A university group that studies how many simple machines work together needs small mobile robots with grippers. Thirty-five a year go to its own laboratory and partner groups, and the first batch must be in students' hands within the project's first year. Each robot drives alone on indoor floors, with thresholds, cable ramps and gaps between tables. When one robot can't manage an obstacle, several join, pull together or lift one another.

A robot must be able to take hold of a peer from almost any side. Once joined, all of them must still be able to drive in one common direction, and each must feel which way it is being pulled. A lifted peer must stay up without draining the battery, while other robots hold the lifter down. The robot must also pick small objects off the floor beside it. It needs sight all round, warning of walls and edges, and light and sound signals that its peers can read.

Rooms are dry but dusty. Students will repair the robots with hand tools. This is a premium research instrument: function and repair come before price.

| Need | Target or limit |
|---|---|
| Yearly volume | 35 |
| Mass | 700 g at most |
| Body in plan, grippers aside | 140 × 140 mm at most |
| Height | 250 mm at most |
| Speed on the level | 0.15 m/s at least |
| Ramp | 20° |
| Gap and step, alone | 35 mm and 15 mm |
| Running time at a mean of 4 W | 2 h |
| Peer to be lifted | 0.7 kg |
| Pull by a peer on the body | 24 N |
| Share of the body's outline where a peer can grip | 240° at least |
| Small object to be picked up | 20 g |

## Design

**What joining and lifting ask**

A peer is gripped at its edge, so its weight acts about 107 mm from the lift hinge: 0.7 × 9.81 × 0.107 = 0.73 N m with the peer level. My estimate of the robot's mass is nearer 0.8 kg, and a raised peer's low centre of mass swings outward. Were it as low as the axles, 63 mm below the hinge, it would act at 124 mm at most, so I size for 0.8 × 9.81 × 0.124 = 0.97 N m. The ramp asks each side for 0.8 × 9.81 × sin 20° / 2 × 0.021 = 0.028 N m at a 42 mm wheel.

**Decisions**

1. **Tracks and wheels together.** A 42 mm wheel drops 9 mm into a 35 mm gap, and a small castor falls in. Tracks bridge it, with roller axes 42 mm before and behind the middle. Tracks alone turn badly: they lie 47 mm apart and touch over 84 mm, so the drive's turning moment (23.5 mm × grip) barely beats the scrub (21 mm × grip). I add a wheel outside each track, 101 mm apart, standing slightly lower so that it takes its share of the weight on a flat floor.

2. **One motor a side.** A second motor a side would add 10 g each and need matching speeds. Instead, a 50:1 gearmotor turns one roller through 2:1 bevels and 44:16 spur gears. The track turns a middle sprocket, whose 27-tooth pinion drives a 33-tooth internal gear in the wheel. One sprocket turn moves the track 18 × 6 = 108 mm and the tyre 42π × 27/33 = 108 mm, so neither drags the other.

3. **A turning upper body.** If the gripper were fixed to the chassis, joined robots would point their tracks in different directions. A turret lets each chassis steer under its grip. It turns on a 6803 bearing round a hollow aluminium hub. Cables pass through a 6.5 mm liner, so a swinging flag stops the turret at 182° each way. The hub stands on a four-spoke aluminium flexure with strain gauges, which feels the pull.

4. **A ring to grip.** Docking ports need alignment. Magnets at the edge, 60 mm from a peer's middle, would have to resist 0.7 × 9.81 × 0.06 = 0.41 N m over a 20.5 mm height, a couple of 20 N. A 120 mm ring with lips above and below takes hooked jaws over most of its 314°. It is translucent, so eight lamps behind it also signal. A 24 N pull 6 mm above the wall's 3.1 mm section, spread over 12 mm of length, gives 7.5 MPa. The 2 mm web that holds this wall is bent by the same pull, and its stress has still to be worked out.

5. **A lift that holds by itself.** Spur gears would need a brake. I use a 298:1 motor, 30:18 gears and a 28:1 worm with a lead angle of 4.8°. Steel runs on bronze, between two thrust bearings.

6. **Jaws driven inside a drum.** A 1000:1 motor and 40:13 hardened gears turn one jaw shaft; steel gears make the other jaw follow. At peak, 0.32 N m a jaw gives about 15 N on the ring's edges, 22 mm out. Three-millimetre square shafts carry the torque into nylon jaws.

7. **A second, light arm.** The main jaws reach at most 58 mm from a hinge 84 mm high, so they can't touch the floor even when pointing straight down. A jointed arm with a motor at each joint would carry its own motors. A scissor keeps two servos and the lift motor at the turret; only the 6 mm finger motor rides on the hand. The servos' cranks extend and swing it, and a lever on a nylon line raises it. The line's snap-on cup lets go under overload.

8. **One camera for all directions.** Several cameras would need more processing and wiring. One looks up at a domed mirror in a clear tube. Fifteen proximity sensors and four ground sensors cover walls and edges; microphones and speakers sit above the roof.

**What each axis needs and gets**

| Axis | Needed, N m | Rated, N m |
|---|---|---|
| Each wheel | 0.028 | 0.098 |
| Turret on the ramp, arm stretched with its object (0.05 kg × 9.81 × 0.174 m × sin 20°) | 0.029 | 0.25 |
| Gripper lift | 0.97 | 1.12 |
| Each crank, 50 g at 106 mm on the ramp | 0.018 | 0.06 |
| Arm lever | 0.12 | 0.18 |
| Fingers, 0.33 N each at 25 mm | 0.017 | 0.06 |

For the lever, 20 g at 146 mm and about 30 g of arm at 80 mm make 0.052 N m with the arm level, or 0.045 N m at 30° down. There the leaning line acts only about 20 mm from the scissor's tilting axis, so it pulls 2.3 N, 50 mm from the lever's axis. It loads the cranks too, which is to be tested.

**Power and wiring**

- A two-cell pack of 7.4 V and 1.4 Ah lies inside the track loops, low down. A 7 A fuse and one switch protect and stop everything.
- Nine boards sit near what they serve, so only supply and bus, plus the gauge leads, pass through the hub.
- Leads to the roof have loops, so that they can be plugged in with the roof held beside the body.
- Two bundles loop from the hinge lugs into the drum. The arm's six wires are tied to the lever and then hang slack.

**Making thirty-five**

- *Case halves, shells, drum, jaws, rollers, wheel hubs and lever:* printed PA12. No injection mould pays at this number, and ribs, bosses and cable ways cost nothing extra. Bearing seats get bored or reamed afterwards; the layshafts' bushes have 0.15 mm of play for epoxy instead. The two case halves are one design.
- *Ring, scissor links, cranks and fingers:* printed resin, for translucency or fine teeth. Pivots are reamed.
- *Tracks and tyres:* natural rubber pressed in two-part moulds. A polyester cord keeps the track's pitch.
- *Gears:* mostly hobbed in brass, PA6, acetal or steel, as the load asks. The wheels' last stage and the teeth on the arm's links and fingers are printed; the lift's worm wheel and the bevels are bought.
- *Flat metal:* laser-cut stainless steel, or aluminium for the thicker pieces.
- *Shafts, pins, turret hub and wheel axles:* turned or ground. The wheel axle's foot is 3 mm off centre, which sets the internal gear's centres in one piece.
- *Bought:* motors, servos, bearings, camera, computer module, cell pack and screws.

**Putting it together**

1. Fit motors, bushes, boards and gears in the case halves; thread the battery leads and close the case.
2. Add axles, tracks with their rollers, and side plates. Slide in the cells, then fit doors, sprockets and wheels.
3. Screw on flexure and hub, then the lower shell with its bearing, and the fixed turret gear with its stop flag.
4. Fit turret drive, lift frame and drum; stack the boards; lay in the light board and ring.
5. Build the roof on the bench with servos, camera and arm lift. Plug in its leads and close it with four long screws.
6. Fit the rear crank, hang the scissor, snap on the line, and add tube and mirror.

The battery charges through a socket on the top board. To replace the pack, take off the right wheel, sprocket and door.

**Check against the brief**

- *35 a year, the first batch within the project's first year:* not shown yet. Only the rubber pieces need moulds, but building hours and delivery times have to be added up. Cost: not costed.
- *Mass 700 g:* missed. I estimate about 800 g. About 100 g must come off before release, unless you can accept 800 g. Thinner printed walls and boards will give less than half of that, and may cost strength under the 24 N pull; the rest must come from other pieces, and which of them can spare it has to be worked out. The model has none of these savings yet.
- *Plan 140 × 140 mm:* met, 126 × 124 mm, or at most 133 × 132 mm with the gripper's hinge lugs, as the turret turns. *Height 250 mm:* met, 224 mm.
- *Speed:* met, 8.55 rad/s × 21 mm = 0.18 m/s, against 0.15 m/s.
- *Ramp:* torque is ample; grip is to be tested.
- *Gap 35 mm and step 15 mm:* to be tested. The front axis lies 42 mm ahead of the middle and 21 mm high.
- *Two hours:* met by calculation, 7.4 × 1.4 / 4 = 2.6 h.
- *Lifting 0.7 kg:* to be tested. The calculated torque suffices if the worm reaches an efficiency of 28%; holding without power rests on the friction in worm and jaw gearing.
- *24 N pull:* to be tested through ring, screws and flexure.
- *Grip over 240°:* to be tested. The ring runs round 314°, but the arm gets in a peer's way over part of it.
- *20 g from the floor:* to be tested.
- *Repair with hand tools:* open. Screws hold case, doors, wheels and most boards, but camera, tube, jaws and driven rollers are bonded in. Before release, these need either a joint that students can undo or spare units that go in whole, such as a drum with its jaws.

Trade-offs that I accept: unaided, the robot tips forward with about 0.5 kg centred at its jaws' teeth. Two points I can't accept yet. Nothing is sealed against dust, though your rooms are dusty: worm and open gears need covers, unless a long run in dust shows that they last without. The jaws have no depth stop, so docking relies on the light barrier; if dust blinds it, the drum must get a stop. I do accept that the ranges of cranks and lever depend on each other; the top board's controller limits them together. While the lever stands at its angle for the folded arm, one crank may swing with the other folded, or both may stretch the arm together, to 15° from its direction. Only there does the lever move, also to find its zero, so the turret has to aim the lowered arm.

design.py (build123d, millimetres) builds the pieces and their assembly, and ends with product, the parts list, where each made piece names the folder of its shop programs. Its other words: bodies: what moves as one, the first standing still; joins: how the copies of a body hold; joints: a tree, each at 0 in the pose drawn; stops: copies that meet at the end of a range; loops: pins that close a linkage; couples: gears, screws, belts and cables; rolls: how it runs on the floor; cables: drawn only; order: each copy with the way it comes from, and how far; show: about six seconds of the product at work; along: threaded on before the wire is fixed; yearly: how many are made in a year; spec: the ratings, loads, sizes and flows of such a product; drives: what moves each axis; tools: tool points with their payload. Part 1 of 4:

FILE: design.py
"""The s-bot: a swarm robot on tracks and wheels, with a turning turret, a rigid gripper and a scissor arm."""

import math
from functools import cache

from build123d import *


# ---- Pose
TURRET_YAW = -13
LIFT_POSE = 8
JAW_POSE = 20
CRANK_POSE = (83, 64)  # front and rear crank, from the arm's direction toward their own side
ARM_TILT = 23
FINGER_POSE = 16

# ---- Fastening and play
PILOT = {1.6: 1.3, 2: 1.6}  # holes for thread-forming screws
CLEAR, WIDE = {1.6: 1.8, 2: 2.2}, {1.6: 2, 2: 2.4}  # clearance holes, ISO 273; the wide ones where a pilot locates a printed piece
PEG_FLOAT, DOWEL_FLOAT = 0.4, 0.15  # the second of two pegs or dowels lies in a slot, with this much room toward each end
RUNNING_HOLE, SMALL_RUNNING_HOLE = 2.1, 1.6  # for pins of 2 and 1.5
SHAFT_D, SHAFT_FLAT = 3, 1  # D-shafts: diameter, and the flat's distance from the axis
THIN_D, THIN_FLAT = 2, 0.7  # those of the round gearmotors
GRIP = 0.02  # interference of pressed parts
RIM_D, RIM_T = 10.2, 0.6  # flange of an MF95 bearing
SUNK_D, SUNK_H = 4.48, 1.24  # head of a countersunk M2 screw, ISO 10642
BOND, BED = 0.04, 0.15  # play for retaining compound between machined faces, and for epoxy in a printed seat
MODULE = 0.5
BACKLASH, WORM_BACKLASH = 0.08, 0.04
CUT_TOOTH = (20, 1, 1.25, BACKLASH)  # pressure angle; addendum and dedendum in modules; thinning

# ---- Treels
AXLE_Z = 21
TRACK_PITCH, ROLLER_TEETH, TRACK_TEETH, TRACK_LUGS = 6, 18, 46, 23  # the pitch is that on the cord, in bends and straights alike
TRACK_Y, TRACK_W, TRACK_T, LUG_H = 13.5, 20, 2, 2.65
TOOTH_H, CORD_T, CORD_W = 1.6, 0.3, 18
CORD_R = ROLLER_TEETH * TRACK_PITCH / (2 * math.pi)
ROLLER_R, ROLLER_X = CORD_R - TRACK_T / 2, (TRACK_TEETH - ROLLER_TEETH) * TRACK_PITCH / 4
TRACK_X = ROLLER_X - 0.2  # as moulded: the rollers stretch the cord 0.3 %, to 7 N in each run
SHOE_X, SHOE_Z = 14, 42.1  # the shoe keeps the upper run in the middle sprocket, as the floor does the lower
ROLLER_Y, DISH_Y, FLANGE_Y = 13, 28.5, 35
SLEEVE_D, SLEEVE_FLAT = 8, 3.3
AXLE_D, PLATE_Y, PLATE_T = 4, 36, 1
AXLE_GROOVE = (3.2, 28.7, 0.65)  # for a DIN 6799 clip: diameter, place, width
POST_X, POST_Z = 23, 9.5
WHEEL_D, TYRE_Y, TYRE_W, TYRE_BORE, TYRE_LUGS = 42, 39.5, 22, 29, 18
WHEEL_BEARINGS, WHEEL_BEARING, WHEEL_PLAY = (36, 46), (5, 9, 3), 0.3  # inner faces; bore, diameter and width of an MF95; end play
FOOT_D, FOOT_T, FOOT_PILOT, FOOT_SCREW_R = 18, 6.3, 6, 6.5  # the wheel axle's foot on the door
FOOT_SCREW_AT = (0, 110, -110)  # uneven, so that the foot fits one way only
STAGE_MODULE, STAGE_TEETH = 1, (27, 33)  # the sprocket's pinion and the wheel's internal gear, which bring the tyre to the track's speed
STAGE_TOOTH = (25, 0.8, 1.1, 0.15)  # printed stub teeth, whose tips pass each other
STAGE_Y, STAGE_RIM_R, STAGE_PLAY = (34.5, 38.3), 18.8, 0.4  # mouth and floor of the internal gear; its rim; the sprocket's end play
SPROCKET_X = STAGE_MODULE * (STAGE_TEETH[1] - STAGE_TEETH[0]) / 2  # off the wheel's axis by half a pitch of the track, so that both runs mesh
SPROCKET_Y, SPROCKET_BORE, SPROCKET_BEARING = (29, 34), 21.4, (17, 23, 4)  # faces of its toothed rim; its bore round the hub's boss; bore, diameter and width of a 6703

# ---- Base
SPINE = [(46, 7), (55, 12), (59, 21), (55, 33), (42, 44.5)]  # front half of the side outline
SPINE_Y, WALL = 12.5, 1.5
DECK_R, DECK_Z, FLEXURE_Z, FLEXURE_T = 42, 42.5, 45.5, 2.5
TYRE_ROOM = 1  # relief under the deck's rim, for the lugs of the stretched tyre
ANCHORS = [(x, y) for x in (38, -38) for y in (-8, 8)]
PACK, CELL_Z, PAD_T = (34.2, 50.5, 16.2), 8.2, 1.5  # two cells 803448 in their sleeve, with the protection board at one end
BAY = (PACK[0] / 2 + 0.3, PACK[1] / 2 + 0.25, CELL_Z + PACK[2] + PAD_T)  # half width, half length, top
DOOR_T, DOOR_SCREWS = 1.5, [(x, z) for x in (19.5, -19.5) for z in (17, 25)]
LOCKER_Z, LEAD_X = (26.9, 33.4), 15.4  # the plug's locker over the bay, and the place of the leads at its two ends
CELL_PLUG, CELL_PLUG_AT = (21, 10.2, 5.2), (-0.5, -19, LOCKER_Z[0] + 2.6)  # a mated XT30
LAY = (ROLLER_X - 9, AXLE_Z + 12)  # layshaft, x and z
BEVEL_TEETH, LAY_TEETH, DRIVE_TEETH = (15, 30), 16, 44
DRIVE_Y, DRIVE_FACE = 5.2, 14  # motor axis off the middle; its face from the bevel apex
BEVEL_BACK = (11.5, 6.3)  # back faces of pinion and wheel from the apex
BUSH_Y = 9
TIE_SCREW, PEG_X = (50.5, 33), 24.5
BASE_BOARD_Y, BASE_BOARD_SCREWS = 7.5, [(23.5, 12.5), (51.5, 24.5)]
GROUND_SENSORS = [(38, 11.3, 90), (52.6, 16.6, 22)]  # x, z, and the way that they look, from the front downward

# ---- Turret
FLOOR_Z, SHELL_R, FLANGE_Z = 49.5, 50, 75
HUB_D, HUB_BORE, CABLE_WAY, HUB_TOP, BEARING_Z = 17, 8, 6.5, 58, 50.5
HUB_SCREW_R, RETAINER_SCREW_R = 6.25, 16
TURRET_TEETH, PINION_TEETH, TURRET_GEAR_Z, GEAR_W = 126, 18, 58.5, 3
TURRET_MOTOR_X = -MODULE * (TURRET_TEETH + PINION_TEETH) / 2
INDEX_R, INDEX_AT = 26, 270  # the magnet that marks the turret's zero
STOP_PINS, STOP_DOWEL_R, FLAG_Z, FLAG_SWING = (25, 21), 29.5, 57.3, 38  # the turret's stop: radii of the flag's pivot and limit pin, and of the dowel
MOTOR_PLATE_Z, MOTOR_PLATE_SCREW, MOTOR_SCREW = 63.5, 10.5, 4.5
PINION_DROP, HUB_H = 10, 3.5  # a pinion's hub ends with its motor's shaft
WINDOWS, PROXIMITY_R = range(40, 321, 20), 45.5  # fifteen proximity sensors
LAMPS, LAMP_R = range(33, 328, 42), 53
SENSOR_Z, MAIN_Z, LIGHT_Z, TOP_Z, SOUND_Z = 62.5, 70.5, 76, 102.4, 113  # undersides of the boards
BOARD_T, THIN_T = 1.6, 1
STACK_POSTS = [(x, y) for x in (20, -20) for y in (-35, 35)]
RING_R, RING_H, RING_WALL, RING_GAP, WEB_Z = 60, 20.5, 2.5, 23.2, 87
SHELL_SCREW_R, SHELL_SCREW_Z, SHELL_SCREW_AT = 50.3, 89, (45, 135, 218, 315)
ROOF_Z, ROOF_T, TOP_R = 98.5, 1.5, 48
TOP_SCREW_R, TOP_SCREW_AT = 44.5, (-45, 50, 115, 170)
ROOF_OPENINGS = [((18, 32), (-24, 24)), ((-36, 14), (15, 31)), ((-31, -17), (-8, 11))]  # for plugs
ROOF_RIBS, RIB_Z = [((14.7, 17.7), (-48.2, 48.2)), ((-49.2, 16), (11.5, 14.5)), ((-16.5, -13.5), (-12, 13)), ((-15, 16), (-12, -9))], 90
SOUND_ARMS, SOUND_ARM_R = (30, 120, 210, 300), 43
SOUND_SCREW_R, SOUND_SCREW_AT = 14, (60, 135, -48)
SPEAKERS, SPEAKER_D = [(21.5, 2), (-25.5, 6)], 20
GUIDE_LAMP, COMPUTER_AT = (43.5, 12.5), (0, 12)
PLUGS = [(16, -18, SOUND_Z + THIN_T), (-42, -9, TOP_Z + BOARD_T)]
HOLDER_SCREWS = [(0, 7), (0, -7)]
TUBE_D, TUBE_WALL, TUBE_L = 22, 1.5, 106
CAP_D, CAP_H, PLUG_H, LENS_Z = 23.5, 4, 5.5, 133
MIRROR_D, MIRROR_H, MIRROR_R = 14, 6, 8

# ---- Rigid gripper
HINGE_X, HINGE_Z, KNUCKLE_R, LUG_Y = 57.5, 84, 8.5, (13.1, 22.5)
FRAME_Z, FRAME_TOP, LUG_SCREW_Y = 66, 97, 16.3
FRAME_FEET, FRAME_HEADS = [(36, -21), (36, 21)], [(42, -19.5), (42, 19.5)]
LIFT_MODULE, LIFT_TEETH, LIFT_GEAR_W, LIFT_WORM_D = 0.7, 28, 5, 8.4
LIFT_DOWELS = [(0, 5.5), (0, -5.5)]
WORM_GEAR_TEETH, LIFT_MOTOR_AT, WORM_SPAN, SHELF_T = 30, 109, (70, 92.4), 1.5
THRUST_BEARING, WORM_BUSH_D, WORM_BUSH_L, WORM_BUSH_RIM = (3, 8, 3.5), 5, 3, 0.8  # an F3-8M and a plain bush at each end of the worm
DRUM_X, DRUM_D, DRUM_W, DRUM_WALL, COVER_T = 21.8, 25, 33, 1.2, 1.5
COVER_SCREWS, COVER_DOWELS, COVER_CABLE = [(-0.8, 9.8), (-0.8, -9.8)], [(3, 10.2), (3, -10.2)], (6.5, 0)
JAW_PIVOT, JAW_SQUARE, SYNC_TEETH, SYNC_W = (4.8, 4), 3, 16, 10
JAW_MODULE, JAW_PINION_TEETH, SECTOR_TEETH, SECTOR_Y, SECTOR_W, BULKHEAD_Y = 0.4, 13, 40, 12.35, 4, (9.6, 11)
JAW_MAGNET_X = 10.3  # the jaw boards read their opening from this magnet
JAW_RIB_Y, JAW_OPEN, JAW_SHUT = (5.3, 9.3), (5, 45), 25  # JAW_SHUT: closed on a ring, whose face then stands 25.2 from the drum's axis
TOOTH = [(25, 12.6), (28.3, 12.6), (28.3, 10.9), (29.2, 9.9), (30, 9.9), (32.3, 13.2), (32.7, 16.5), (25, 14)]  # from the drum's axis, when shut
GROOVE = (52.7, 57.4)  # radii of the groove that takes the lower tooth
JAW_PLAN = [(5.6, 14.5), (9.1, 14.5), (30.6, 4)]  # half outline of a blade
FOIL, BEAM_X, GUIDE_X = [(11.2, 11.6), (24.5, 4.6)], 23.2, 9.9  # half outline of the light-barrier board, the place of its beam, and that of the light guide

# ---- Scissor arm; u points along it, v to the robot's front
ARM_AT = -113
SERVO_U, SERVO_V, SERVO_Z, SERVO_EARS = 38.5, 11.5, 94.8, (-17.8, 6.2)
CRANK_L, CRANK_Z, CRANK_H, CRANK_D = 30, 104.8, 9, 18.4
BALL_D, STUD_H = 4.5, 5.2
SOCKET_LEAN, CUP_LEAN = 10, 38  # the sockets stand in the middle of their swing
SOCKET_LIP, SOCKET_SLIT = 0.9, 0.5  # slit sockets snap 0.27 over their balls
LONG_L, SHORT_L, LINK_W, LINK_T, LINK_GAP = 42, 38.5, 7, 2.5, 0.3
LINK_MODULE, LINK_TEETH = 0.6, 16  # sectors that keep the head straight
STACK = 2 * LINK_T + LINK_GAP
SWIVEL_U, SWIVEL_D, SWIVEL_Z, SWIVEL_TOP = 22, 21, 104.6, 135.5
LEVER_Z, LEVER_L, LEVER_W, LINE_L = 126, 55, 4, 44
LEVER_RANGE = (-38, 8)  # from the pose; the stops stand a degree beyond
HEAD_W, HEAD_AXIS = 22, (14, -3.6, 13)  # width; the middle between the jaw pins and its slope
HEAD = [(-6.5, 2.9), (-6.5, 7), (12, 9.5), (16.5, 5), (19.7, -9), (18, -14.5), (10, -16), (-1.7, -16), (-1.7, 2.9)]
FINGER_TEETH, FINGER_WORM_D, FINGER_RIB = 18, 4.6, 4

# ---- Sockets on the boards: x, y, and the way that they face
SOCKETS = {
    "drive motor": (24.4, -21, 0), "drive bus": (30, -22, 0),  # base boards; y is minus the height
    "front base": (0, 14.5, -90), "rear base": (0, -14.5, 90), "gauges": (14.5, 0, 180), "sensor bus": (-22, 21, 180), "turret motor": (-33, -22, 35),  # sensor board
    "lift motor": (23.8, 0, 0), "right jaw": (23.8, -15, 0), "left jaw": (23.8, 19.5, 0),
    "main bus": (0, 37.5, 90), "camera": (24.2, -14.5, 0),  # main board
    "light bus": (0, 50.3, -90),  # light board
    "battery": (-24, 1.5, 0), "to sensors": (-22, 23, 90), "to lights": (25, 17, 0), "to computer": (1.5, 23, 90),  # under the top board
    "lever motor": (25, -15, 0), "front servo": (25, -3, 0), "rear servo": (25, 7, 0),
    "to sound": (12.5, -21, -113), "charger": (-3, 26.5, 90),  # on the top board
    "jaw leads": (12.8, 6.3, 0),  # jaw boards
}


# ---- Sizes that follow
def polar(r, angle):
    return r * math.cos(math.radians(angle)), r * math.sin(math.radians(angle))


def bearing_to(a, b):
    return math.degrees(math.atan2(b[1] - a[1], b[0] - a[0]))


def meshed(turn, toward, teeth, mate):
    """The turn of a gear that lies in the direction 'toward' from one that stands at 'turn'."""
    return toward + 180 + 180 / mate - (turn - toward) * teeth / mate


def worm_sizes(module, d, teeth):
    """Lead angle, lead, and the centre distance to the wheel."""
    angle = math.asin(module / d)
    return math.degrees(angle), math.pi * module / math.cos(angle), d / 2 + module * teeth / 2 / math.cos(angle)


LIFT_HELIX, LIFT_LEAD, LIFT_CENTRES = worm_sizes(LIFT_MODULE, LIFT_WORM_D, LIFT_TEETH)
FINGER_HELIX, FINGER_LEAD, FINGER_PIVOT = worm_sizes(MODULE, FINGER_WORM_D, FINGER_TEETH)
WORM_X = HINGE_X - LIFT_CENTRES
LIFT_MOTOR = tuple(a + b for a, b in zip((WORM_X, 0), polar(MODULE * (WORM_GEAR_TEETH + PINION_TEETH) / 2, LIFT_MOTOR_AT)))
JAW_MOTOR = (JAW_PIVOT[0] - math.sqrt((JAW_MODULE * (JAW_PINION_TEETH + SECTOR_TEETH) / 2) ** 2 - JAW_PIVOT[1] ** 2), 0)
SECTOR_AT = bearing_to(JAW_PIVOT, JAW_MOTOR)
SECTOR_FLAT = sum(JAW_OPEN) / 2 - SECTOR_AT
SYNC_FLAT = -90 / SYNC_TEETH
HEAD_PIN_V = LINK_MODULE * LINK_TEETH / 2
TUBE_Z = SOUND_Z + THIN_T
TUBE_BORE = TUBE_D - 2 * TUBE_WALL
SHELL_SCREWS = [polar(SHELL_SCREW_R, a) for a in SHELL_SCREW_AT]
TOP_SCREWS = [polar(TOP_SCREW_R, a) for a in TOP_SCREW_AT]
SOUND_SCREWS = [polar(SOUND_SCREW_R, a) for a in SOUND_SCREW_AT]
MICROPHONE_PLACES = [polar(SOUND_ARM_R, a) for a in SOUND_ARMS]
HUB_SCREWS = [polar(HUB_SCREW_R, 45 + 90 * k) for k in range(4)]
RETAINER_SCREWS = [polar(RETAINER_SCREW_R, 120 * k) for k in range(3)]
MOTOR_PLATE_SCREWS = [(TURRET_MOTOR_X, s * MOTOR_PLATE_SCREW) for s in (-1, 1)]
FACE_SCREWS = [(s * MOTOR_SCREW, 0) for s in (-1, 1)]  # in the face of a 12 mm gearmotor
SERVOS = [(SERVO_U, SERVO_V), (SERVO_U, -SERVO_V)]

# The scissor hangs between the two balls and tilts about the line through them.
BALL_Z = CRANK_Z + CRANK_H + STUD_H
BALLS = [(SERVO_U + polar(CRANK_L, a)[0], s * (SERVO_V + polar(CRANK_L, a)[1])) for a, s in zip(CRANK_POSE, (1, -1))]
SPREAD = math.dist(*BALLS) / 2
STEP = math.sqrt(LONG_L**2 - SPREAD**2)
HEAD_U = 2 * STEP + math.sqrt(SHORT_L**2 - (SPREAD - HEAD_PIN_V) ** 2)
LONG_TURN = bearing_to((0, -SPREAD), (STEP, 0))
SHORT_TURN = bearing_to((HEAD_U, HEAD_PIN_V), (2 * STEP, SPREAD))

# ---- Frames
HERE = Location()
SIDE = Rot(90, 0, 0)  # x stays, y is the height, z points to the right side
FORWARD = Rot(0, 90, 0)  # z points along x
OVER = Rot(180, 0, 0)
TURRET = Rot(0, 0, TURRET_YAW)
ARM_IN_TURRET = Rot(0, 0, ARM_AT)
ARM = TURRET * ARM_IN_TURRET
HINGE = TURRET * Pos(HINGE_X, 0, HINGE_Z)
GRIPPER = HINGE * Rot(0, -LIFT_POSE, 0)
DRUM = GRIPPER * Pos(DRUM_X, 0, 0)
SCISSOR = ARM * Pos((BALLS[0][0] + BALLS[1][0]) / 2, (BALLS[0][1] + BALLS[1][1]) / 2, BALL_Z) * Rot(0, 0, bearing_to(BALLS[1], BALLS[0]) - 90) * Rot(0, ARM_TILT, 0)
ARM_HEAD = SCISSOR * Pos(HEAD_U, 0, 0)
NOSE_IN_HEAD = Pos(HEAD_AXIS[0], 0, HEAD_AXIS[1]) * Rot(0, -HEAD_AXIS[2], 0)
NOSE = ARM_HEAD * NOSE_IN_HEAD
LIFT_BALL = (ARM.inverse() * SCISSOR * Pos(STEP, 0, STACK / 2 + STUD_H)).position
SWIVEL = ARM * Pos(SWIVEL_U, 0, 0) * Rot(0, 0, bearing_to((SWIVEL_U, 0), (LIFT_BALL.X, LIFT_BALL.Y)))
LINE_FOOT = (math.hypot(LIFT_BALL.X - SWIVEL_U, LIFT_BALL.Y), LIFT_BALL.Z - LEVER_Z)
LEVER_POSE = bearing_to((0, 0), LINE_FOOT) + math.degrees(math.acos((LEVER_L**2 + math.hypot(*LINE_FOOT) ** 2 - LINE_L**2) / (2 * LEVER_L * math.hypot(*LINE_FOOT))))
LEVER_AXIS = SWIVEL * Pos(0, 0, LEVER_Z)
LEVER = LEVER_AXIS * SIDE * Rot(0, 0, LEVER_POSE)
LINE = LEVER_AXIS * SIDE * Pos(*polar(LEVER_L, LEVER_POSE)) * Rot(0, 0, bearing_to(polar(LEVER_L, LEVER_POSE), LINE_FOOT))

# ---- Features
ADD, CUT, KEEP = Mode.ADD, Mode.SUBTRACT, Mode.INTERSECT
CENTRE = [(0, 0)]


def block(x, y, z, mode=ADD, at=HERE):
    """A box between the limits x, y and z."""
    with Locations(at * Pos(min(x), min(y), min(z))):
        Box(*(abs(b - a) for a, b in (x, y, z)), align=Align.MIN, mode=mode)


def rounds(d, places, z, mode=ADD, at=HERE):
    """Bosses or holes between the limits z."""
    with Locations(*[at * Pos(x, y, sum(z) / 2) for x, y in places]):
        Cylinder(d / 2, abs(z[1] - z[0]), mode=mode)


def located(d, width, places, room, z):
    """A hole for the first of two pins, and for the second a slot that points to it."""
    first, second = places
    rounds(d, [first], z, CUT)
    raised(bar(2 * room, width / 2, width / 2), z, CUT, Pos(*second) * Rot(0, 0, bearing_to(second, first)) * Pos(-room, 0))


def raised(sketch, z, mode=ADD, at=HERE):
    """A sketch extruded between the limits z."""
    place = at * Pos(0, 0, min(z))
    extrude(sketch.moved(place), amount=abs(z[1] - z[0]), dir=Plane(place).z_dir, mode=mode)


def outline(points, radius=0, grow=0):
    with BuildSketch() as sketch:
        Polygon(*points, align=None)
        if grow:
            offset(amount=grow, kind=Kind.INTERSECTION)
        if radius:
            fillet(sketch.vertices(), radius)
    return sketch.sketch


def prism(points, z, mode=ADD, at=HERE, radius=0):
    raised(outline(points, radius), z, mode, at)


def both_sides(half):
    """An outline from its half above the x axis."""
    return [(x, -y) for x, y in half] + [(x, y) for x, y in reversed(half) if y]


def bar(length, r0, r1):
    """A bar along x with round ends of two radii."""
    lean = math.degrees(math.acos((r0 - r1) / length))
    (ax, ay), (bx, by) = polar(r0, lean), polar(r1, lean)
    with BuildSketch() as sketch:
        with BuildLine():
            Line((ax, -ay), (length + bx, -by))
            ThreePointArc((length + bx, -by), (length + r1, 0), (length + bx, by))
            Line((length + bx, by), (ax, ay))
            ThreePointArc((ax, ay), (-r0, 0), (ax, -ay))
        make_face()
    return sketch.sketch


def section(points):
    """A face through points (x, y); a point (x, y, radius) is reached by an arc."""
    with BuildSketch() as sketch:
        with BuildLine():
            for a, b in zip(points, points[1:] + points[:1]):
                RadiusArc(a[:2], b[:2], b[2]) if len(b) > 2 else Line(a[:2], b[:2])
        make_face()
    return sketch.sketch


def turned(points, mode=ADD, at=HERE):
    """A section of (r, z) points revolved about z."""
    revolve(section(points).moved(at * SIDE), Axis(at.position, Plane(at).z_dir), mode=mode)


def d_hole(z, turn=0, d=SHAFT_D, flat=SHAFT_FLAT, play=BOND, at=HERE):
    """A hole for a shaft whose flat faces the direction 'turn'."""
    with BuildSketch() as sketch:
        Circle((d + play) / 2)
        with Locations((flat + play / 2 + d / 2, 0)):
            Rectangle(d, d, mode=CUT)
    raised(sketch.sketch, z, CUT, at * Rot(0, 0, turn))


def square_hole(z, play, turn=0, at=HERE):
    """A hole for a jaw shaft."""
    half = (JAW_SQUARE + play) / 2
    block((-half, half), (-half, half), z, CUT, at * Rot(0, 0, turn))


def hexagon(af):
    return [polar(af / math.sqrt(3), 60 * k) for k in range(6)]


def flat(z, distance=SHAFT_FLAT):
    block((distance, distance + 3), (-5, 5), z, CUT)


def lead_in(d, z, way, places=CENTRE, at=HERE, size=0.3):
    """Chamfers the mouths of holes that go in at z, in the direction 'way'."""
    for x, y in places:
        turned([(0, z), (d / 2 + size, z), (d / 2 - 0.1, z + way * (size + 0.1)), (0, z + way * (size + 0.1))], CUT, at * Pos(x, y, 0))


def countersunk(places, z, depth, at=HERE):
    """Holes for M2 screws whose heads lie flush with z, from above."""
    for x, y in places:
        turned([(0, z), (SUNK_D / 2, z), (CLEAR[2] / 2, z - (SUNK_D - CLEAR[2]) / 2), (CLEAR[2] / 2, z - depth), (0, z - depth)], CUT, at * Pos(x, y, 0))


def flank(module, teeth, pitch, form=CUT_TOOTH):
    """(radius, half the tooth's angle) from root to tip of an involute."""
    angle, addendum, dedendum, thinning = form
    base, root, tip = pitch * math.cos(math.radians(angle)), pitch - dedendum * module, pitch + addendum * module
    involute = lambda r: math.tan(a := math.acos(min(base / r, 1))) - a
    half = lambda r: math.degrees(math.pi / 2 / teeth - thinning / 2 / pitch + involute(pitch) - involute(r))
    start = max(base, root)
    return [(r, half(r)) for r in ([root] if base > root else []) + [start, (start + tip) / 2, tip]]


def gear_face(module, teeth, helix=0, form=CUT_TOOTH):
    """A spur gear's outline, with a tooth on the x axis."""
    side, edges = flank(module, teeth, module * teeth / 2 / math.cos(math.radians(helix)), form), []
    for k in range(teeth):
        up, down = ([polar(r, 360 * k / teeth + s * a) for r, a in side] for s in (-1, 1))
        following = polar(side[0][0], 360 * (k + 1) / teeth - side[0][1])
        edges += [Edge.make_three_point_arc(*up[-3:]), Edge.make_line(up[-1], down[-1]), Edge.make_three_point_arc(*down[-3:]), Edge.make_line(down[0], following)]
        edges += [Edge.make_line(*p[:2]) for p in (up, down) if len(side) > 3]
    return Face(Wire(edges))


def spur(teeth, z, module=MODULE, at=HERE):
    raised(gear_face(module, teeth), z, at=at)


def helical(module, teeth, helix, width):
    """A right-handed worm wheel, half its width to each side of z = 0."""
    twist = math.degrees(width * math.sin(math.radians(helix)) / (module * teeth / 2))
    start = gear_face(module, teeth, helix).moved(Pos(0, 0, -width / 2) * Rot(0, 0, -twist / 2))
    return Solid.extrude_linear_with_rotation(start, (0, 0, 0), (0, 0, width), twist)


def worm_groove(module, d, lead, z):
    """Cuts a right-handed worm between the limits z; the groove crosses +x at z = 0."""
    half = lambda r: lead / 4 + (WORM_BACKLASH - BACKLASH) / 2 + (r - d / 2) * math.tan(math.radians(20))
    root, out = d / 2 - 1.25 * module, d / 2 + 1.2 * module
    groove = outline([(root, -half(root)), (out, -half(out)), (out, half(out)), (root, half(root))]).moved(SIDE).face()
    turn = Solid.sweep(groove, Wire([Edge.make_helix(lead, lead, d / 2)]), is_frenet=True)
    for k in range(math.floor(z[0] / lead) - 1, math.ceil(z[1] / lead) + 1):
        add(turn.moved(Pos(0, 0, k * lead)), mode=CUT)


# ==== Base
def make_base_half():
    """One of two like halves: gear case, cell bay, deck and the posts of the side plates."""
    side = SPINE + [(-x, z) for x, z in reversed(SPINE)]
    (bay_x, bay_y, bay_top), inside, face = BAY, SPINE_Y - WALL, LAY[0] - DRIVE_FACE
    posts = [(s * POST_X, AXLE_Z + t * POST_Z) for s in (-1, 1) for t in (-1, 1)]
    lays, anchors = [LAY, (-LAY[0], LAY[1])], [p for p in ANCHORS if p[1] < 0]
    tie_in, tie_out = [(-TIE_SCREW[0], TIE_SCREW[1])], [TIE_SCREW]
    motor = Pos(0, -DRIVE_Y, LAY[1]) * FORWARD
    with BuildPart() as part:
        raised(outline(side, 6), (0, SPINE_Y), at=SIDE)
        turned([(0, DECK_Z), (DECK_R, DECK_Z), (DECK_R, FLEXURE_Z), (36, FLEXURE_Z), (36, SPINE[-1][1]), (0, SPINE[-1][1])])
        block((-60, 60), (0, 60), (0, 60), CUT)
        block((-DECK_R, DECK_R), (-DECK_R, TYRE_ROOM - TYRE_Y), (DECK_Z, DECK_Z + TYRE_ROOM), CUT)
        block((-bay_x - WALL, bay_x + WALL), (-bay_y, -inside), (SPINE[0][1], LOCKER_Z[1] + 1.2))
        prism([(-SHOE_X - 3, DECK_Z), (-SHOE_X, SHOE_Z), (SHOE_X, SHOE_Z), (SHOE_X + 3, DECK_Z)], (inside, TRACK_Y + TRACK_W), at=SIDE)
        raised(outline(side, 4.5, -WALL), (0, inside), CUT, SIDE)
        # Plate posts, with their webs
        rounds(4.6, posts, (inside, PLATE_Y), at=SIDE)
        for s in (-1, 1):
            block((s * (POST_X - 0.5), s * (POST_X + 1)), (-PLATE_Y, -inside), (AXLE_Z - POST_Z, AXLE_Z + POST_Z))
            block((s * bay_x, s * POST_X), (-bay_y, -inside), (CELL_Z, AXLE_Z + POST_Z))
            block((s * bay_x, s * (bay_x + WALL)), (-inside, -6), (CELL_Z - 0.2, LOCKER_Z[0]))  # stops of the cells
        block((-bay_x, bay_x), (-bay_y, 0), (CELL_Z, bay_top), CUT)
        # The plug's locker, a notch for the pack's leads and a hole for the robot's
        block((-bay_x, bay_x), (-bay_y, -SPINE_Y), LOCKER_Z, CUT)
        block((11, bay_x), (-bay_y, -SPINE_Y - 1.5), (bay_top, LOCKER_Z[0]), CUT)
        rounds(3.6, [(-LEAD_X, CELL_PLUG_AT[2])], (inside, SPINE_Y), CUT, SIDE)
        rounds(PILOT[2], DOOR_SCREWS, (bay_y - 7, bay_y), CUT, SIDE)
        # The wall that the motor is screwed to, its ribs, and the holes for the screwdriver
        block((-9, face + WALL), (-inside, 0), (bay_top, LAY[1] - 6.1))
        block((face, face + WALL), (-inside, 0), (bay_top, DECK_Z + 1))
        block((face - 8, face + 1), (-inside, -7), (LAY[1] + 6.1, DECK_Z + 1))
        block((face - 28, face + 1), (-inside, -DRIVE_Y - 5.1), (bay_top, LAY[1] + 2))
        raised(bar(8, 2.05, 2.05), (face - 1, face + 2), CUT, motor * Rot(0, 0, 90))
        block((face - 1, face + 2), (-4, 0), (LAY[1] + 6.5, DECK_Z + 0.5), CUT)
        rounds(CLEAR[1.6], FACE_SCREWS, (face, face + WALL), CUT, motor)
        rounds(2.6, FACE_SCREWS, (ROLLER_X, 60), CUT, motor)
        # Bosses inside
        rounds(7, lays, (BUSH_Y, inside), at=SIDE)
        rounds(5.6, tie_in + tie_out, (0, inside), at=SIDE)
        rounds(3.8, BASE_BOARD_SCREWS, (BASE_BOARD_Y + THIN_T, inside), at=SIDE)
        rounds(5.6, anchors, (DECK_Z - 2.5, DECK_Z + 1))
        rounds(4, lays, (BUSH_Y, inside + 0.6), CUT, SIDE)
        lead_in(4, BUSH_Y, 1, lays, SIDE)
        rounds(8.8, CENTRE, (face + 8, LAY[0] + 0.5), CUT, motor)  # lets the bevel pinion onto its shaft
        rounds(CLEAR[2], tie_out, (0, 3), CUT, SIDE)
        rounds(4.2, tie_out, (2, SPINE_Y), CUT, SIDE)
        rounds(PILOT[2], tie_in, (0, 7.5), CUT, SIDE)
        rounds(PILOT[1.6], BASE_BOARD_SCREWS, (BASE_BOARD_Y, SPINE_Y), CUT, SIDE)
        rounds(3, anchors, (FLEXURE_Z - 4.3, FLEXURE_Z), CUT)
        rounds(PILOT[2], posts, (PLATE_Y - 6.5, PLATE_Y), CUT, SIDE)
        rounds(AXLE_D + 0.2, [(ROLLER_X, AXLE_Z)], (0, SPINE_Y), CUT, SIDE)
        rounds(SLEEVE_D + 0.8, [(-ROLLER_X, AXLE_Z)], (0, SPINE_Y), CUT, SIDE)
        rounds(19, CENTRE, (DECK_Z, FLEXURE_Z), CUT)
        # Two pegs and their holes locate the halves
        rounds(4.2, [(s * PEG_X, DECK_Z - 0.2) for s in (-1, 1)], (0, 4), at=SIDE)
        rounds(1.8, [(PEG_X, DECK_Z - 0.2)], (-1.5, 0), at=SIDE)
        rounds(2, [(-PEG_X, DECK_Z - 0.2)], (0, 2), CUT, SIDE)
        # Windows of the ground sensors, below and in the nose
        block((35, 41), (-10.5, -5.5), (6, 10), CUT)
        block((53, 60), (-10.5, -5.5), (14, 18.5), CUT)
    return part.part


FOOT, DOOR_PILOT = Pos(SPROCKET_X, 0), (-SPROCKET_X, AXLE_Z)  # the foot's middle on the wheel axle, and on the door's inner face
FOOT_SCREWS = [polar(FOOT_SCREW_R, a) for a in FOOT_SCREW_AT]
DOOR_FOOT_SCREWS = [(DOOR_PILOT[0] - x, DOOR_PILOT[1] + y) for x, y in FOOT_SCREWS]


def make_cell_door():
    """Closes the cell bay and the plug's locker behind the wheel, and carries the wheel's axle; z = 0 is its outer face"""
    half = [(19.7, SPINE[0][1]), (19.7, 13), (22.1, 14.6), (22.1, 27.4), (19.7, 29), (19.7, LOCKER_Z[1] + 1.2)]
    with BuildPart() as part:
        prism(half + [(-x, z) for x, z in reversed(half)], (0, DOOR_T), radius=0.8)
        rounds(FOOT_PILOT, [DOOR_PILOT], (0, DOOR_T), CUT)
        rounds(CLEAR[2], DOOR_SCREWS, (0, DOOR_T), CUT)
        countersunk(DOOR_FOOT_SCREWS, DOOR_T, DOOR_T)
    return part.part


def make_base_board():
    """Drive controller with two ground sensors; it stands upright in the nose"""
    with BuildPart() as part:
        prism([(20.8, 9.5), (45.5, 9.5), (53.3, 13.6), (56.3, 21), (54.2, 27.5), (47, 29), (47, 37), (36.5, 37), (36.5, 30), (30.5, 30), (28.5, 27.5), (22.6, 27.5), (20.8, 25.7)], (-THIN_T, 0), at=OVER, radius=1)
        rounds(AXLE_D + 1, [(ROLLER_X, AXLE_Z)], (-THIN_T, 0), CUT, OVER)
        rounds(CLEAR[1.6], BASE_BOARD_SCREWS, (-THIN_T, 0), CUT, OVER)
    return part.part


def make_cell_pad():
    """Soft foam, 2 mm thick when free; it leaves the cells room to swell"""
    with BuildPart() as part:
        prism(both_sides([(-6, 12), (6, 12)]), (0, PAD_T), radius=2)
    return part.part


BUSH = [(1, 0), (1.7, 0), (2 - BED / 2, 0.4), (2 - BED / 2, 2.5), (2.5, 2.5), (2.5, 3), (1, 3)]


def make_bush():
    """Plain bearing of a layshaft"""
    with BuildPart() as part:
        turned(BUSH)
    return part.part


JOURNAL_R, LAY_SHOULDER = 0.97, BUSH_Y - 0.55
LAY_PLAY = 0.4  # end play for the printed halves, at the shoulder that the bevel wheel's thrust leaves free
LAY_PINION = (3, 8)
LAYSHAFT = [(0, -11), (0.8, -11), (JOURNAL_R, -10.8), (JOURNAL_R, LAY_PLAY - LAY_SHOULDER), (SHAFT_D / 2, LAY_PLAY - LAY_SHOULDER), (SHAFT_D / 2, BEVEL_BACK[1] - DRIVE_Y), (2.5, BEVEL_BACK[1] - DRIVE_Y),
            (2.5, LAY_SHOULDER), (JOURNAL_R, LAY_SHOULDER), (JOURNAL_R, 10.8), (0.8, 11), (0, 11)]


def make_layshaft():
    """Carries the bevel wheel on its flat, and has the spur pinion cut on it"""
    with BuildPart() as part:
        turned(LAYSHAFT)
        spur(LAY_TEETH, LAY_PINION)
        flat((-LAY_SHOULDER - 1, BEVEL_BACK[1] - DRIVE_Y))
    return part.part


SLEEVE_BORE = AXLE_D + 0.1
DRIVE_FACES = (3.5, 7.5)
SLEEVE_TIP = DISH_Y - 1.2
SLEEVE_END = [(SLEEVE_D / 2, SLEEVE_TIP - 0.6), (SLEEVE_D / 2 - 0.3, SLEEVE_TIP), (SLEEVE_BORE / 2, SLEEVE_TIP)]
DRIVE_GEAR = [(SLEEVE_BORE / 2, DRIVE_FACES[0]), (5.5, DRIVE_FACES[0]), (5.5, SPINE_Y - WALL - 0.3), (SLEEVE_D / 2, SPINE_Y - WALL - 0.3), *SLEEVE_END]
IDLER_SLEEVE = [(SLEEVE_BORE / 2, ROLLER_Y - 0.2), (SLEEVE_D / 2, ROLLER_Y - 0.2), *SLEEVE_END]


def make_drive_gear():
    """Spur wheel with the sleeve that carries the driven roller"""
    with BuildPart() as part:
        spur(DRIVE_TEETH, DRIVE_FACES)
        turned(DRIVE_GEAR)
        rounds(SLEEVE_BORE, CENTRE, DRIVE_FACES, CUT)
        flat((ROLLER_Y, SLEEVE_TIP), SLEEVE_FLAT)
    return part.part


def make_idler_sleeve():
    """Runs on the axle and carries the idle roller"""
    with BuildPart() as part:
        turned(IDLER_SLEEVE)
        flat((ROLLER_Y - 1, SLEEVE_TIP), SLEEVE_FLAT)
    return part.part


AXLE_THREAD = 5.5


def make_axle():
    """Stands still, and carries a roller on each side."""
    d, y, w = AXLE_GROOVE
    half = [(0, 0), (AXLE_D / 2, 0), (AXLE_D / 2, y), (d / 2, y), (d / 2, y + w), (AXLE_D / 2, y + w), (AXLE_D / 2, PLATE_Y - 0.3), (AXLE_D / 2 - 0.3, PLATE_Y),
            (1, PLATE_Y), (1, PLATE_Y - AXLE_THREAD + 1), (0.8, PLATE_Y - AXLE_THREAD + 1), (0.8, PLATE_Y - AXLE_THREAD - 0.3), (0, PLATE_Y - AXLE_THREAD - 0.8)]
    with BuildPart() as part:
        turned(half)
        turned(half, at=OVER)
    return part.part


def track_grooves(z, turn=0):
    for k in range(ROLLER_TEETH):
        prism(both_sides([(ROLLER_R - TOOTH_H - 0.3, 1.05), (ROLLER_R + 0.2, 1.6)]), z, CUT, Rot(0, 0, turn + 360 * k / ROLLER_TEETH))


def make_roller():
    """Toothed end roller, dished, with a rim that guides the track."""
    rim = TRACK_Y + TRACK_W + 0.3
    with BuildPart() as part:
        turned([(0, ROLLER_Y), (6, ROLLER_Y), (6, DISH_Y - 2), (11.5, DISH_Y - 2), (13.2, DISH_Y), (13.2, ROLLER_Y), (ROLLER_R, ROLLER_Y), (ROLLER_R, rim), (ROLLER_R + 1, rim),
                (ROLLER_R + 1, FLANGE_Y - 0.4), (ROLLER_R + 0.6, FLANGE_Y), (12.2, FLANGE_Y), (11.4, DISH_Y + 2), (10, DISH_Y), (0, DISH_Y)])
        track_grooves((ROLLER_Y, rim))
        d_hole((ROLLER_Y, SLEEVE_TIP), d=SLEEVE_D, flat=SLEEVE_FLAT, play=BED)
        rounds(AXLE_D + 0.5, CENTRE, (SLEEVE_TIP, DISH_Y), CUT)
        lead_in(SLEEVE_D, ROLLER_Y, 1)
    return part.part


def on_track(share):
    """The frame of the track's inner face, a share of the cord's length on from the front; x points outward."""
    bend, half = math.pi * CORD_R, math.pi * CORD_R + 2 * TRACK_X
    turns, along = divmod(2 * half * share + bend / 2, half)
    return Rot(0, 0, 180 * turns) * Pos(TRACK_X - max(along - bend, 0), 0) * Rot(0, 0, 180 * min(along / bend, 1) - 90) * Pos(ROLLER_R, 0)


def track_section(hole=True):
    tooth, lug = outline(both_sides([(-TOOTH_H, 0.6), (0.3, 1.25)])), outline(both_sides([(TRACK_T - 0.3, 1.1), (TRACK_T + LUG_H, 0.6)]))
    with BuildSketch() as sketch:
        SlotCenterToCenter(2 * TRACK_X, 2 * (ROLLER_R + TRACK_T))
        if hole:
            SlotCenterToCenter(2 * TRACK_X, 2 * ROLLER_R, mode=CUT)
        add([tooth.moved(on_track(k / TRACK_TEETH)) for k in range(TRACK_TEETH)])
        add([lug.moved(on_track(k / TRACK_LUGS)) for k in range(TRACK_LUGS)])
    return sketch.sketch


def make_track_cord():
    """Endless woven polyester band in the middle of the track, which keeps its pitch"""
    with BuildSketch() as band:
        SlotCenterToCenter(2 * TRACK_X, 2 * CORD_R + CORD_T)
        SlotCenterToCenter(2 * TRACK_X, 2 * CORD_R - CORD_T, mode=CUT)
    with BuildPart() as part:
        raised(band.sketch, (0, CORD_W))
    return part.part


def make_track():
    cord = make_track_cord()
    with BuildPart() as part:
        extrude(track_section(), amount=TRACK_W, dir=(0, 0, 1))
        add(cord, mode=CUT)
    return part.part


PLATE_HOLES = [(0, 0), (POST_X - ROLLER_X, POST_Z), (POST_X - ROLLER_X, -POST_Z)]


def make_side_plate():
    """Carries the end of an axle."""
    back = POST_X - ROLLER_X - 3
    with BuildPart() as part:
        prism(both_sides([(back, POST_Z + 3), (back + 9, POST_Z + 3), (6.5, 0)]), (0, PLATE_T), radius=3)
        prism(both_sides([(back - 3, 10), (back + 2.6, 6.9)]), (0, PLATE_T), CUT, radius=1.5)  # lets the cell door out
        rounds(CLEAR[2], PLATE_HOLES, (0, PLATE_T), CUT)
    return part.part


WHEEL_END, FOOT_Y, AXLE_END = TYRE_Y + TYRE_W, BAY[1] + DOOR_T, WHEEL_BEARINGS[1] + WHEEL_BEARING[2] + WHEEL_PLAY
WHEEL_BORE, WHEEL_SEAT = WHEEL_BEARING[1] + BOND, (WHEEL_BEARINGS[0] + RIM_T, WHEEL_BEARINGS[1] + WHEEL_BEARING[2] - RIM_T)
WHEEL_JOURNAL_R, WHEEL_THREAD = WHEEL_BEARING[0] / 2 - 0.01, 6.5
FOOT_END, FOOT_JOURNAL_R, SPROCKET_SEAT = FOOT_Y + FOOT_T, SPROCKET_BEARING[0] / 2 - 0.01, SPROCKET_BEARING[1] + BOND
WHEEL_AXLE = [(WHEEL_JOURNAL_R - 0.3, AXLE_END), (WHEEL_JOURNAL_R, AXLE_END - 0.3), (WHEEL_JOURNAL_R, WHEEL_BEARINGS[0]), (3.1, WHEEL_BEARINGS[0]), (3.1, WHEEL_BEARINGS[0] - 1), (4, FOOT_END)]
WHEEL_FOOT = [(FOOT_JOURNAL_R - 0.3, FOOT_END), (FOOT_JOURNAL_R, FOOT_END - 0.3), (FOOT_JOURNAL_R, SPROCKET_Y[0]), (FOOT_D / 2, SPROCKET_Y[0]),
              (FOOT_D / 2, FOOT_Y), (FOOT_PILOT / 2 - 0.05, FOOT_Y), (FOOT_PILOT / 2 - 0.05, BAY[1] + 0.3)]


def make_wheel_axle():
    """Stub axle, off centre on a wide foot that carries the sprocket's bearing. The wheel's bearings slide on the stub, between its shoulder and a washer"""
    thread, drilled = AXLE_END - WHEEL_THREAD, AXLE_END - WHEEL_THREAD - 1.5
    with BuildPart() as part:
        turned([*WHEEL_FOOT, (0, WHEEL_FOOT[-1][1]), (0, FOOT_END)], at=FOOT)
        turned([*WHEEL_AXLE, (0, FOOT_END), (0, drilled - 0.75), (1.25, drilled), (1.25, thread), (1.5, thread), (1.5, AXLE_END)])
        rounds(2, FOOT_SCREWS, (FOOT_Y, FOOT_END), CUT, FOOT)
    return part.part


def make_sprocket():
    """The track's middle sprocket, with the pinion that turns the wheel; z = 0 is its face toward the door"""
    rim, end = SPROCKET_Y[0] - SPROCKET_Y[1], SPROCKET_Y[0] - STAGE_Y[1] + STAGE_PLAY
    tip = STAGE_MODULE * (STAGE_TEETH[0] / 2 + STAGE_TOOTH[1])
    with BuildPart() as part:
        turned([(0, rim), (ROLLER_R, rim), (ROLLER_R, -0.3), (ROLLER_R - 0.3, 0), (0, 0)])
        track_grooves((rim, 0), 90)
        raised(gear_face(STAGE_MODULE, STAGE_TEETH[0], form=STAGE_TOOTH), (end, rim))
        turned([(tip - 0.4, end), (tip + 0.1, end), (tip + 0.1, end + 0.5)], CUT)
        rounds(SPROCKET_BORE, CENTRE, (end, 0), CUT)
        rounds(SPROCKET_SEAT, CENTRE, (-SPROCKET_BEARING[2], 0), CUT)
        lead_in(SPROCKET_SEAT, 0, -1)
    return part.part


def make_wheel_hub():
    """Dished hub, turned by the sprocket's pinion."""
    (first, second), (mouth, floor), seat = WHEEL_BEARINGS, STAGE_Y, WHEEL_BORE / 2
    angle, addendum, dedendum, thinning = STAGE_TOOTH
    with BuildPart() as part:
        # The internal gear, whose floor keeps the sprocket on its seat
        rounds(2 * STAGE_RIM_R, CENTRE, STAGE_Y)
        raised(gear_face(STAGE_MODULE, STAGE_TEETH[1], form=(angle, dedendum, addendum, -thinning)), STAGE_Y, CUT)
        lead_in(STAGE_MODULE * (STAGE_TEETH[1] - 2 * addendum), mouth, 1, size=0.4)
        # Dish, boss and the tyre's seat
        turned([(seat, WHEEL_SEAT[0]), (7, WHEEL_SEAT[0]), (7, first + 9), (12.5, first + 9), (12.5, floor), (STAGE_RIM_R, floor),
                (STAGE_RIM_R, TYRE_Y), (TYRE_BORE / 2, TYRE_Y), (TYRE_BORE / 2, WHEEL_END), (14, WHEEL_END + 0.5), (12.6, WHEEL_END + 0.5), (12, second + 5), (8, WHEEL_SEAT[1]), (seat, WHEEL_SEAT[1])])
        lead_in(WHEEL_BEARING[1], WHEEL_SEAT[0], 1, size=0.2)
        lead_in(WHEEL_BEARING[1], WHEEL_SEAT[1], -1, size=0.2)
    return part.part


TYRE_BODY = [(0, 0), (18.8, 0), (18.8, 12), (17, TYRE_W, -30), (0, TYRE_W)]
TYRE_LUG = [(16, 0), (WHEEL_D / 2, 0), (WHEEL_D / 2, 12), (18.4, TYRE_W, -21), (16, TYRE_W)]


def tyre_outside():
    with BuildPart() as part:
        turned(TYRE_BODY)
        for k in range(TYRE_LUGS):
            raised(section(TYRE_LUG), (-1, 1), at=Rot(0, 0, 360 * k / TYRE_LUGS) * SIDE)
    return part.part


def make_tyre():
    """Lugged tyre with a rounded outer shoulder, stretched 2.5 % onto the hub."""
    with BuildPart() as part:
        add(tyre_outside())
        rounds(TYRE_BORE - 0.7, CENTRE, (0, TYRE_W), CUT)
    return part.part


def tube_section(bore, d, length):
    return [(bore / 2, 0), (d / 2, 0), (d / 2, length), (bore / 2, length)]


def make_flexure():
    """Traction sensor: four spokes, each on a thin leaf"""
    with BuildPart() as part:
        rounds(2 * DECK_R, CENTRE, (0, FLEXURE_T))
        for k in range(4):
            quarter = Rot(0, 0, 45 + 90 * k)
            prism([(12, 2.5), (29, 2.5), (29, 17), (17, 29), (2.5, 29), (2.5, 12)], (0, FLEXURE_T), CUT, quarter, 1.5)
            raised(bar(26, 0.9, 0.9), (0, FLEXURE_T), CUT, quarter * Pos(31.7, -13) * Rot(0, 0, 90))
        rounds(HUB_BORE + 0.2, CENTRE, (0, FLEXURE_T), CUT)
        rounds(CLEAR[2], HUB_SCREWS, (0, FLEXURE_T), CUT)
        countersunk(ANCHORS, FLEXURE_T, FLEXURE_T)
    return part.part


HUB_Z = FLEXURE_Z + FLEXURE_T

HUB = [(HUB_BORE / 2, HUB_Z), (9.7, HUB_Z), (9.7, BEARING_Z), (HUB_D / 2, BEARING_Z), (HUB_D / 2, HUB_TOP - 0.5), (HUB_D / 2 - 0.3, HUB_TOP), (HUB_BORE / 2, HUB_TOP)]


def make_hub():
    """Hollow pivot of the turret, with the seat of a 6803 bearing"""
    with BuildPart() as part:
        turned(HUB)
        rounds(2, HUB_SCREWS, (HUB_Z, HUB_TOP), CUT)
    return part.part


LINER_RIM = (4.6, 0.8)
LINER = [(CABLE_WAY / 2, FLEXURE_Z), (HUB_BORE / 2 - 0.05, FLEXURE_Z), (HUB_BORE / 2 - 0.05, HUB_TOP), (LINER_RIM[0], HUB_TOP), (LINER_RIM[0], HUB_TOP + LINER_RIM[1]), (CABLE_WAY / 2, HUB_TOP + LINER_RIM[1])]


def make_cable_liner():
    """Keeps the twisting cables off the metal of hub and flexure"""
    with BuildPart() as part:
        turned(LINER)
    return part.part


TURRET_GEAR = [(HUB_D / 2 + 0.05, BEARING_Z + 5), (9.9, BEARING_Z + 5), (9.9, TURRET_GEAR_Z), (20, TURRET_GEAR_Z), (20, TURRET_GEAR_Z + GEAR_W), (CABLE_WAY / 2, TURRET_GEAR_Z + GEAR_W),
               (CABLE_WAY / 2, HUB_TOP + LINER_RIM[1] + 0.1), (LINER_RIM[0] + 0.1, HUB_TOP + LINER_RIM[1] + 0.1), (LINER_RIM[0] + 0.1, HUB_TOP), (HUB_D / 2 + 0.05, HUB_TOP)]
INDEX, INDEX_HOLE = polar(INDEX_R, INDEX_AT), (2.9, 1)
GEAR_HOLE_D, GEAR_HOLES = 12, [polar(20.5, 60 * k) for k in range(6)]
STOP_PLACES, STOP_DOWEL, STOP_DOWEL_Z = [(0, r) for r in STOP_PINS], [(0, -STOP_DOWEL_R)], TURRET_GEAR_Z - 8.3


def make_turret_gear():
    """Stands still on the hub, and clamps the bearing's inner ring"""
    with BuildPart() as part:
        spur(TURRET_TEETH, (TURRET_GEAR_Z, TURRET_GEAR_Z + GEAR_W))
        rounds(30, CENTRE, (TURRET_GEAR_Z, TURRET_GEAR_Z + GEAR_W), CUT)
        turned(TURRET_GEAR)
        rounds(CLEAR[2], HUB_SCREWS, (HUB_TOP, TURRET_GEAR_Z + GEAR_W), CUT)
        rounds(INDEX_HOLE[0], [INDEX], (TURRET_GEAR_Z + GEAR_W - INDEX_HOLE[1], TURRET_GEAR_Z + GEAR_W), CUT)
        rounds(GEAR_HOLE_D, GEAR_HOLES, (TURRET_GEAR_Z, TURRET_GEAR_Z + GEAR_W), CUT)
        rounds(2, STOP_PLACES, (TURRET_GEAR_Z, TURRET_GEAR_Z + GEAR_W), CUT)
    return part.part


def make_stop_flag():
    """Hangs under the turret gear. The tub's dowel swings its nose aside until a horn meets the limit pin: the turret stops at 182 degrees either way"""
    horn = 180 - FLAG_SWING - math.degrees(math.asin(1 / (STOP_PINS[0] - STOP_PINS[1])))
    with BuildPart() as part:
        raised(bar(5.6, 1, 1), (0, PLATE_T))
        rounds(4.8, CENTRE, (0, PLATE_T))
        for s in (-1, 1):
            prism([(0, 0), (5, 0), (5, -1.4 * s), (0, -2.2 * s)], (0, PLATE_T), at=Rot(0, 0, s * horn))
        rounds(RUNNING_HOLE, CENTRE, (0, PLATE_T), CUT)
    return part.part


STOP_PIN_TOP = TURRET_GEAR_Z + GEAR_W - FLAG_Z
STOP_PIN = [(0, STOP_PIN_TOP), (0.8, STOP_PIN_TOP), (1 + GRIP / 2, STOP_PIN_TOP - 0.3), (1 + GRIP / 2, 0), (1.8, 0), (1.8, -0.6), (0, -0.6)]


def make_stop_pin():
    """Pivot and limit pin of the stop flag; their heads carry it"""
    with BuildPart() as part:
        turned(STOP_PIN)
    return part.part


# ==== Turret
TURRET_SEAT, SWIVEL_BORE = 26 + BOND, 18 + BOND  # for a 6803 and a 6701 bearing


def front_gap(z, x=30):
    block((x, 70), (-RING_GAP, RING_GAP), z, CUT)


def make_lower_shell():
    """Tub of the turret. Its skirt is the ring's lower lip."""
    floor, inside, seat = FLOOR_Z + WALL, SHELL_R - WALL, BEARING_Z + 5
    with BuildPart() as part:
        turned([(11.8, FLOOR_Z), (SHELL_R - 2, FLOOR_Z), (SHELL_R, FLOOR_Z + 2, -2), (SHELL_R, 66.3), (GROOVE[0], 69), (GROOVE[0], 73.4), (GROOVE[1], 73.4),
                (GROOVE[1], 70.9), (GROOVE[1] + 0.3, 70.5), (58.7, 70.5), (RING_R - 0.5, 72), (RING_R - 0.5, FLANGE_Z),
                (RING_R - RING_WALL - 0.2, FLANGE_Z), (RING_R - RING_WALL - 0.2, LIGHT_Z), (56, LIGHT_Z), (56, FLANGE_Z), (inside, FLANGE_Z), (inside, floor + 0.5), (inside - 0.5, floor), (15, floor),
                (15, seat), (13.4, seat), (TURRET_SEAT / 2, seat - 0.5), (TURRET_SEAT / 2, BEARING_Z), (11.8, BEARING_Z)])
        # Chin under the gripper, round the lift gears
        prism(both_sides([(42, RING_GAP), (54, RING_GAP)]), (53, FRAME_Z), radius=2)
        prism(both_sides([(38, RING_GAP - WALL), (54 - WALL, RING_GAP - WALL)]), (53 + WALL, FRAME_Z), CUT, radius=1)
        front_gap((FRAME_Z, 80))
        # Bosses inside
        rounds(5, RETAINER_SCREWS, (floor, seat))
        rounds(5, STACK_POSTS, (floor, SENSOR_Z))
        rounds(5, FRAME_FEET, (floor, FRAME_Z))
        for x, y in FRAME_FEET:
            block((x, 44), (y, math.copysign(RING_GAP, y)), (floor, FRAME_Z))
        rounds(4.6, MOTOR_PLATE_SCREWS, (floor, MOTOR_PLATE_Z))
        rounds(2 * (GROOVE[0] - SHELL_SCREW_R) - 0.1, SHELL_SCREWS, (69, LIGHT_Z))  # they stay behind the groove
        for k in range(12):  # floor ribs
            block((14.5, inside + 0.5), (-1, 1), (floor, seat - 0.1), at=Rot(0, 0, 15 + 30 * k))
        rounds(6, STOP_DOWEL, (floor, seat + 0.5))
        rounds(2, STOP_DOWEL, (FLOOR_Z, seat + 0.5), CUT)
        for places, top in ((RETAINER_SCREWS, seat), (STACK_POSTS, SENSOR_Z), (FRAME_FEET, FRAME_Z), (MOTOR_PLATE_SCREWS, MOTOR_PLATE_Z), (SHELL_SCREWS, LIGHT_Z)):
            rounds(PILOT[2], places, (max(top - 6.5, FLOOR_Z + 1), top), CUT)
        for a in WINDOWS:
            block((inside - 1, SHELL_R + 1), (-3, 3), (SENSOR_Z - 1.5, SENSOR_Z + BOARD_T + 1.5), CUT, Rot(0, 0, a))
    return part.part


RETAINER_T = 0.8


def make_retainer():
    """Holds the turret bearing's outer ring"""
    with BuildPart() as part:
        rounds(2 * RETAINER_SCREW_R + 6, CENTRE, (0, RETAINER_T))
        rounds(23.6, CENTRE, (0, RETAINER_T), CUT)
        rounds(CLEAR[2], RETAINER_SCREWS, (0, RETAINER_T), CUT)
    return part.part


def make_motor_plate():
    """Face plate for the turret's gearmotor"""
    with BuildPart() as part:
        prism(both_sides([(-MOTOR_PLATE_SCREW - 3, 5), (MOTOR_PLATE_SCREW + 3, 5)]), (0, PLATE_T), radius=2.5)
        rounds(4.2, CENTRE, (0, PLATE_T), CUT)
        rounds(CLEAR[1.6], FACE_SCREWS, (0, PLATE_T), CUT)
        rounds(CLEAR[2], [(s * MOTOR_PLATE_SCREW, 0) for s in (-1, 1)], (0, PLATE_T), CUT)
    return part.part


GEAR_HUB_D, GEAR_BORE = 7, SHAFT_D + 0.02


def set_screw_hole(z, reach):
    rounds(2, CENTRE, (0, reach), CUT, Pos(0, 0, z) * FORWARD)


def hub_gear(teeth):
    with BuildPart() as part:
        rounds(GEAR_HUB_D, CENTRE, (0, HUB_H))
        spur(teeth, (HUB_H, HUB_H + GEAR_W))
        rounds(GEAR_BORE, CENTRE, (0, HUB_H + GEAR_W), CUT)
        set_screw_hole(HUB_H / 2, GEAR_HUB_D)
    return part.part


def make_pinion():
    """On the turret and lift motors"""
    return hub_gear(PINION_TEETH)


def make_worm_shaft_gear():
    """Under the lift worm"""
    return hub_gear(WORM_GEAR_TEETH)


def make_sensor_board():
    """Proximity sensors, and the drivers of turret, lift and jaws"""
    with BuildPart() as part:
        rounds(2 * (SHELL_R - WALL - 1), CENTRE, (0, BOARD_T))
        prism(both_sides([(28, 24.5), (60, 24.5)]), (0, BOARD_T), CUT, radius=1)
        prism(both_sides([(TURRET_MOTOR_X - 5.6, 14.2), (TURRET_MOTOR_X + 5.6, 14.2)]), (0, BOARD_T), CUT, radius=2)
        rounds(20, CENTRE, (0, BOARD_T), CUT)
        rounds(CLEAR[2], STACK_POSTS, (0, BOARD_T), CUT)
    return part.part


BOARD_SPACER = tube_section(2.2, 4, MAIN_Z - SENSOR_Z - BOARD_T)


def make_board_spacer():
    """Between sensor board and main board"""
    with BuildPart() as part:
        turned(BOARD_SPACER)
    return part.part


def make_main_board():
    """Processor board of credit-card size"""
    with BuildPart() as part:
        prism(both_sides([(-27, 36), (-18, 43), (18, 43), (27, 36)]), (0, BOARD_T), radius=2)
        rounds(CLEAR[2], STACK_POSTS, (0, BOARD_T), CUT)
    return part.part


def make_light_board():
    """Eight RGB lamps and eight light sensors, inside the ring"""
    with BuildPart() as part:
        turned(tube_section(92, 2 * (RING_R - RING_WALL - 0.6), THIN_T))
        block((30, 70), (-RING_GAP - 2.5, RING_GAP + 2.5), (0, THIN_T), CUT)
        rounds(CLEAR[2], SHELL_SCREWS, (0, THIN_T), CUT)
    return part.part


def make_ring():
    """Translucent T-section: the jaws of another robot hook behind its lip."""
    top, inside = FLANGE_Z + RING_H, RING_R - RING_WALL
    with BuildPart() as part:
        turned([(inside, FLANGE_Z), (RING_R - 0.5, FLANGE_Z), (RING_R, FLANGE_Z + 0.5), (RING_R, top - 0.8), (RING_R - 0.8, top, -0.8), (inside + 0.5, top), (inside, top - 1), (inside - 0.6, WEB_Z + 1.5),
                (inside - 2, WEB_Z), (49, WEB_Z), (49, WEB_Z - 2), (inside, WEB_Z - 2)])
        rounds(4.6, SHELL_SCREWS, (LIGHT_Z + THIN_T, WEB_Z))
        rounds(WIDE[2], SHELL_SCREWS, (LIGHT_Z, WEB_Z), CUT)
        front_gap((FLANGE_Z, top))
    return part.part


SWIVEL_SEAT = (ROOF_Z + ROOF_T, ROOF_Z + ROOF_T + 4)
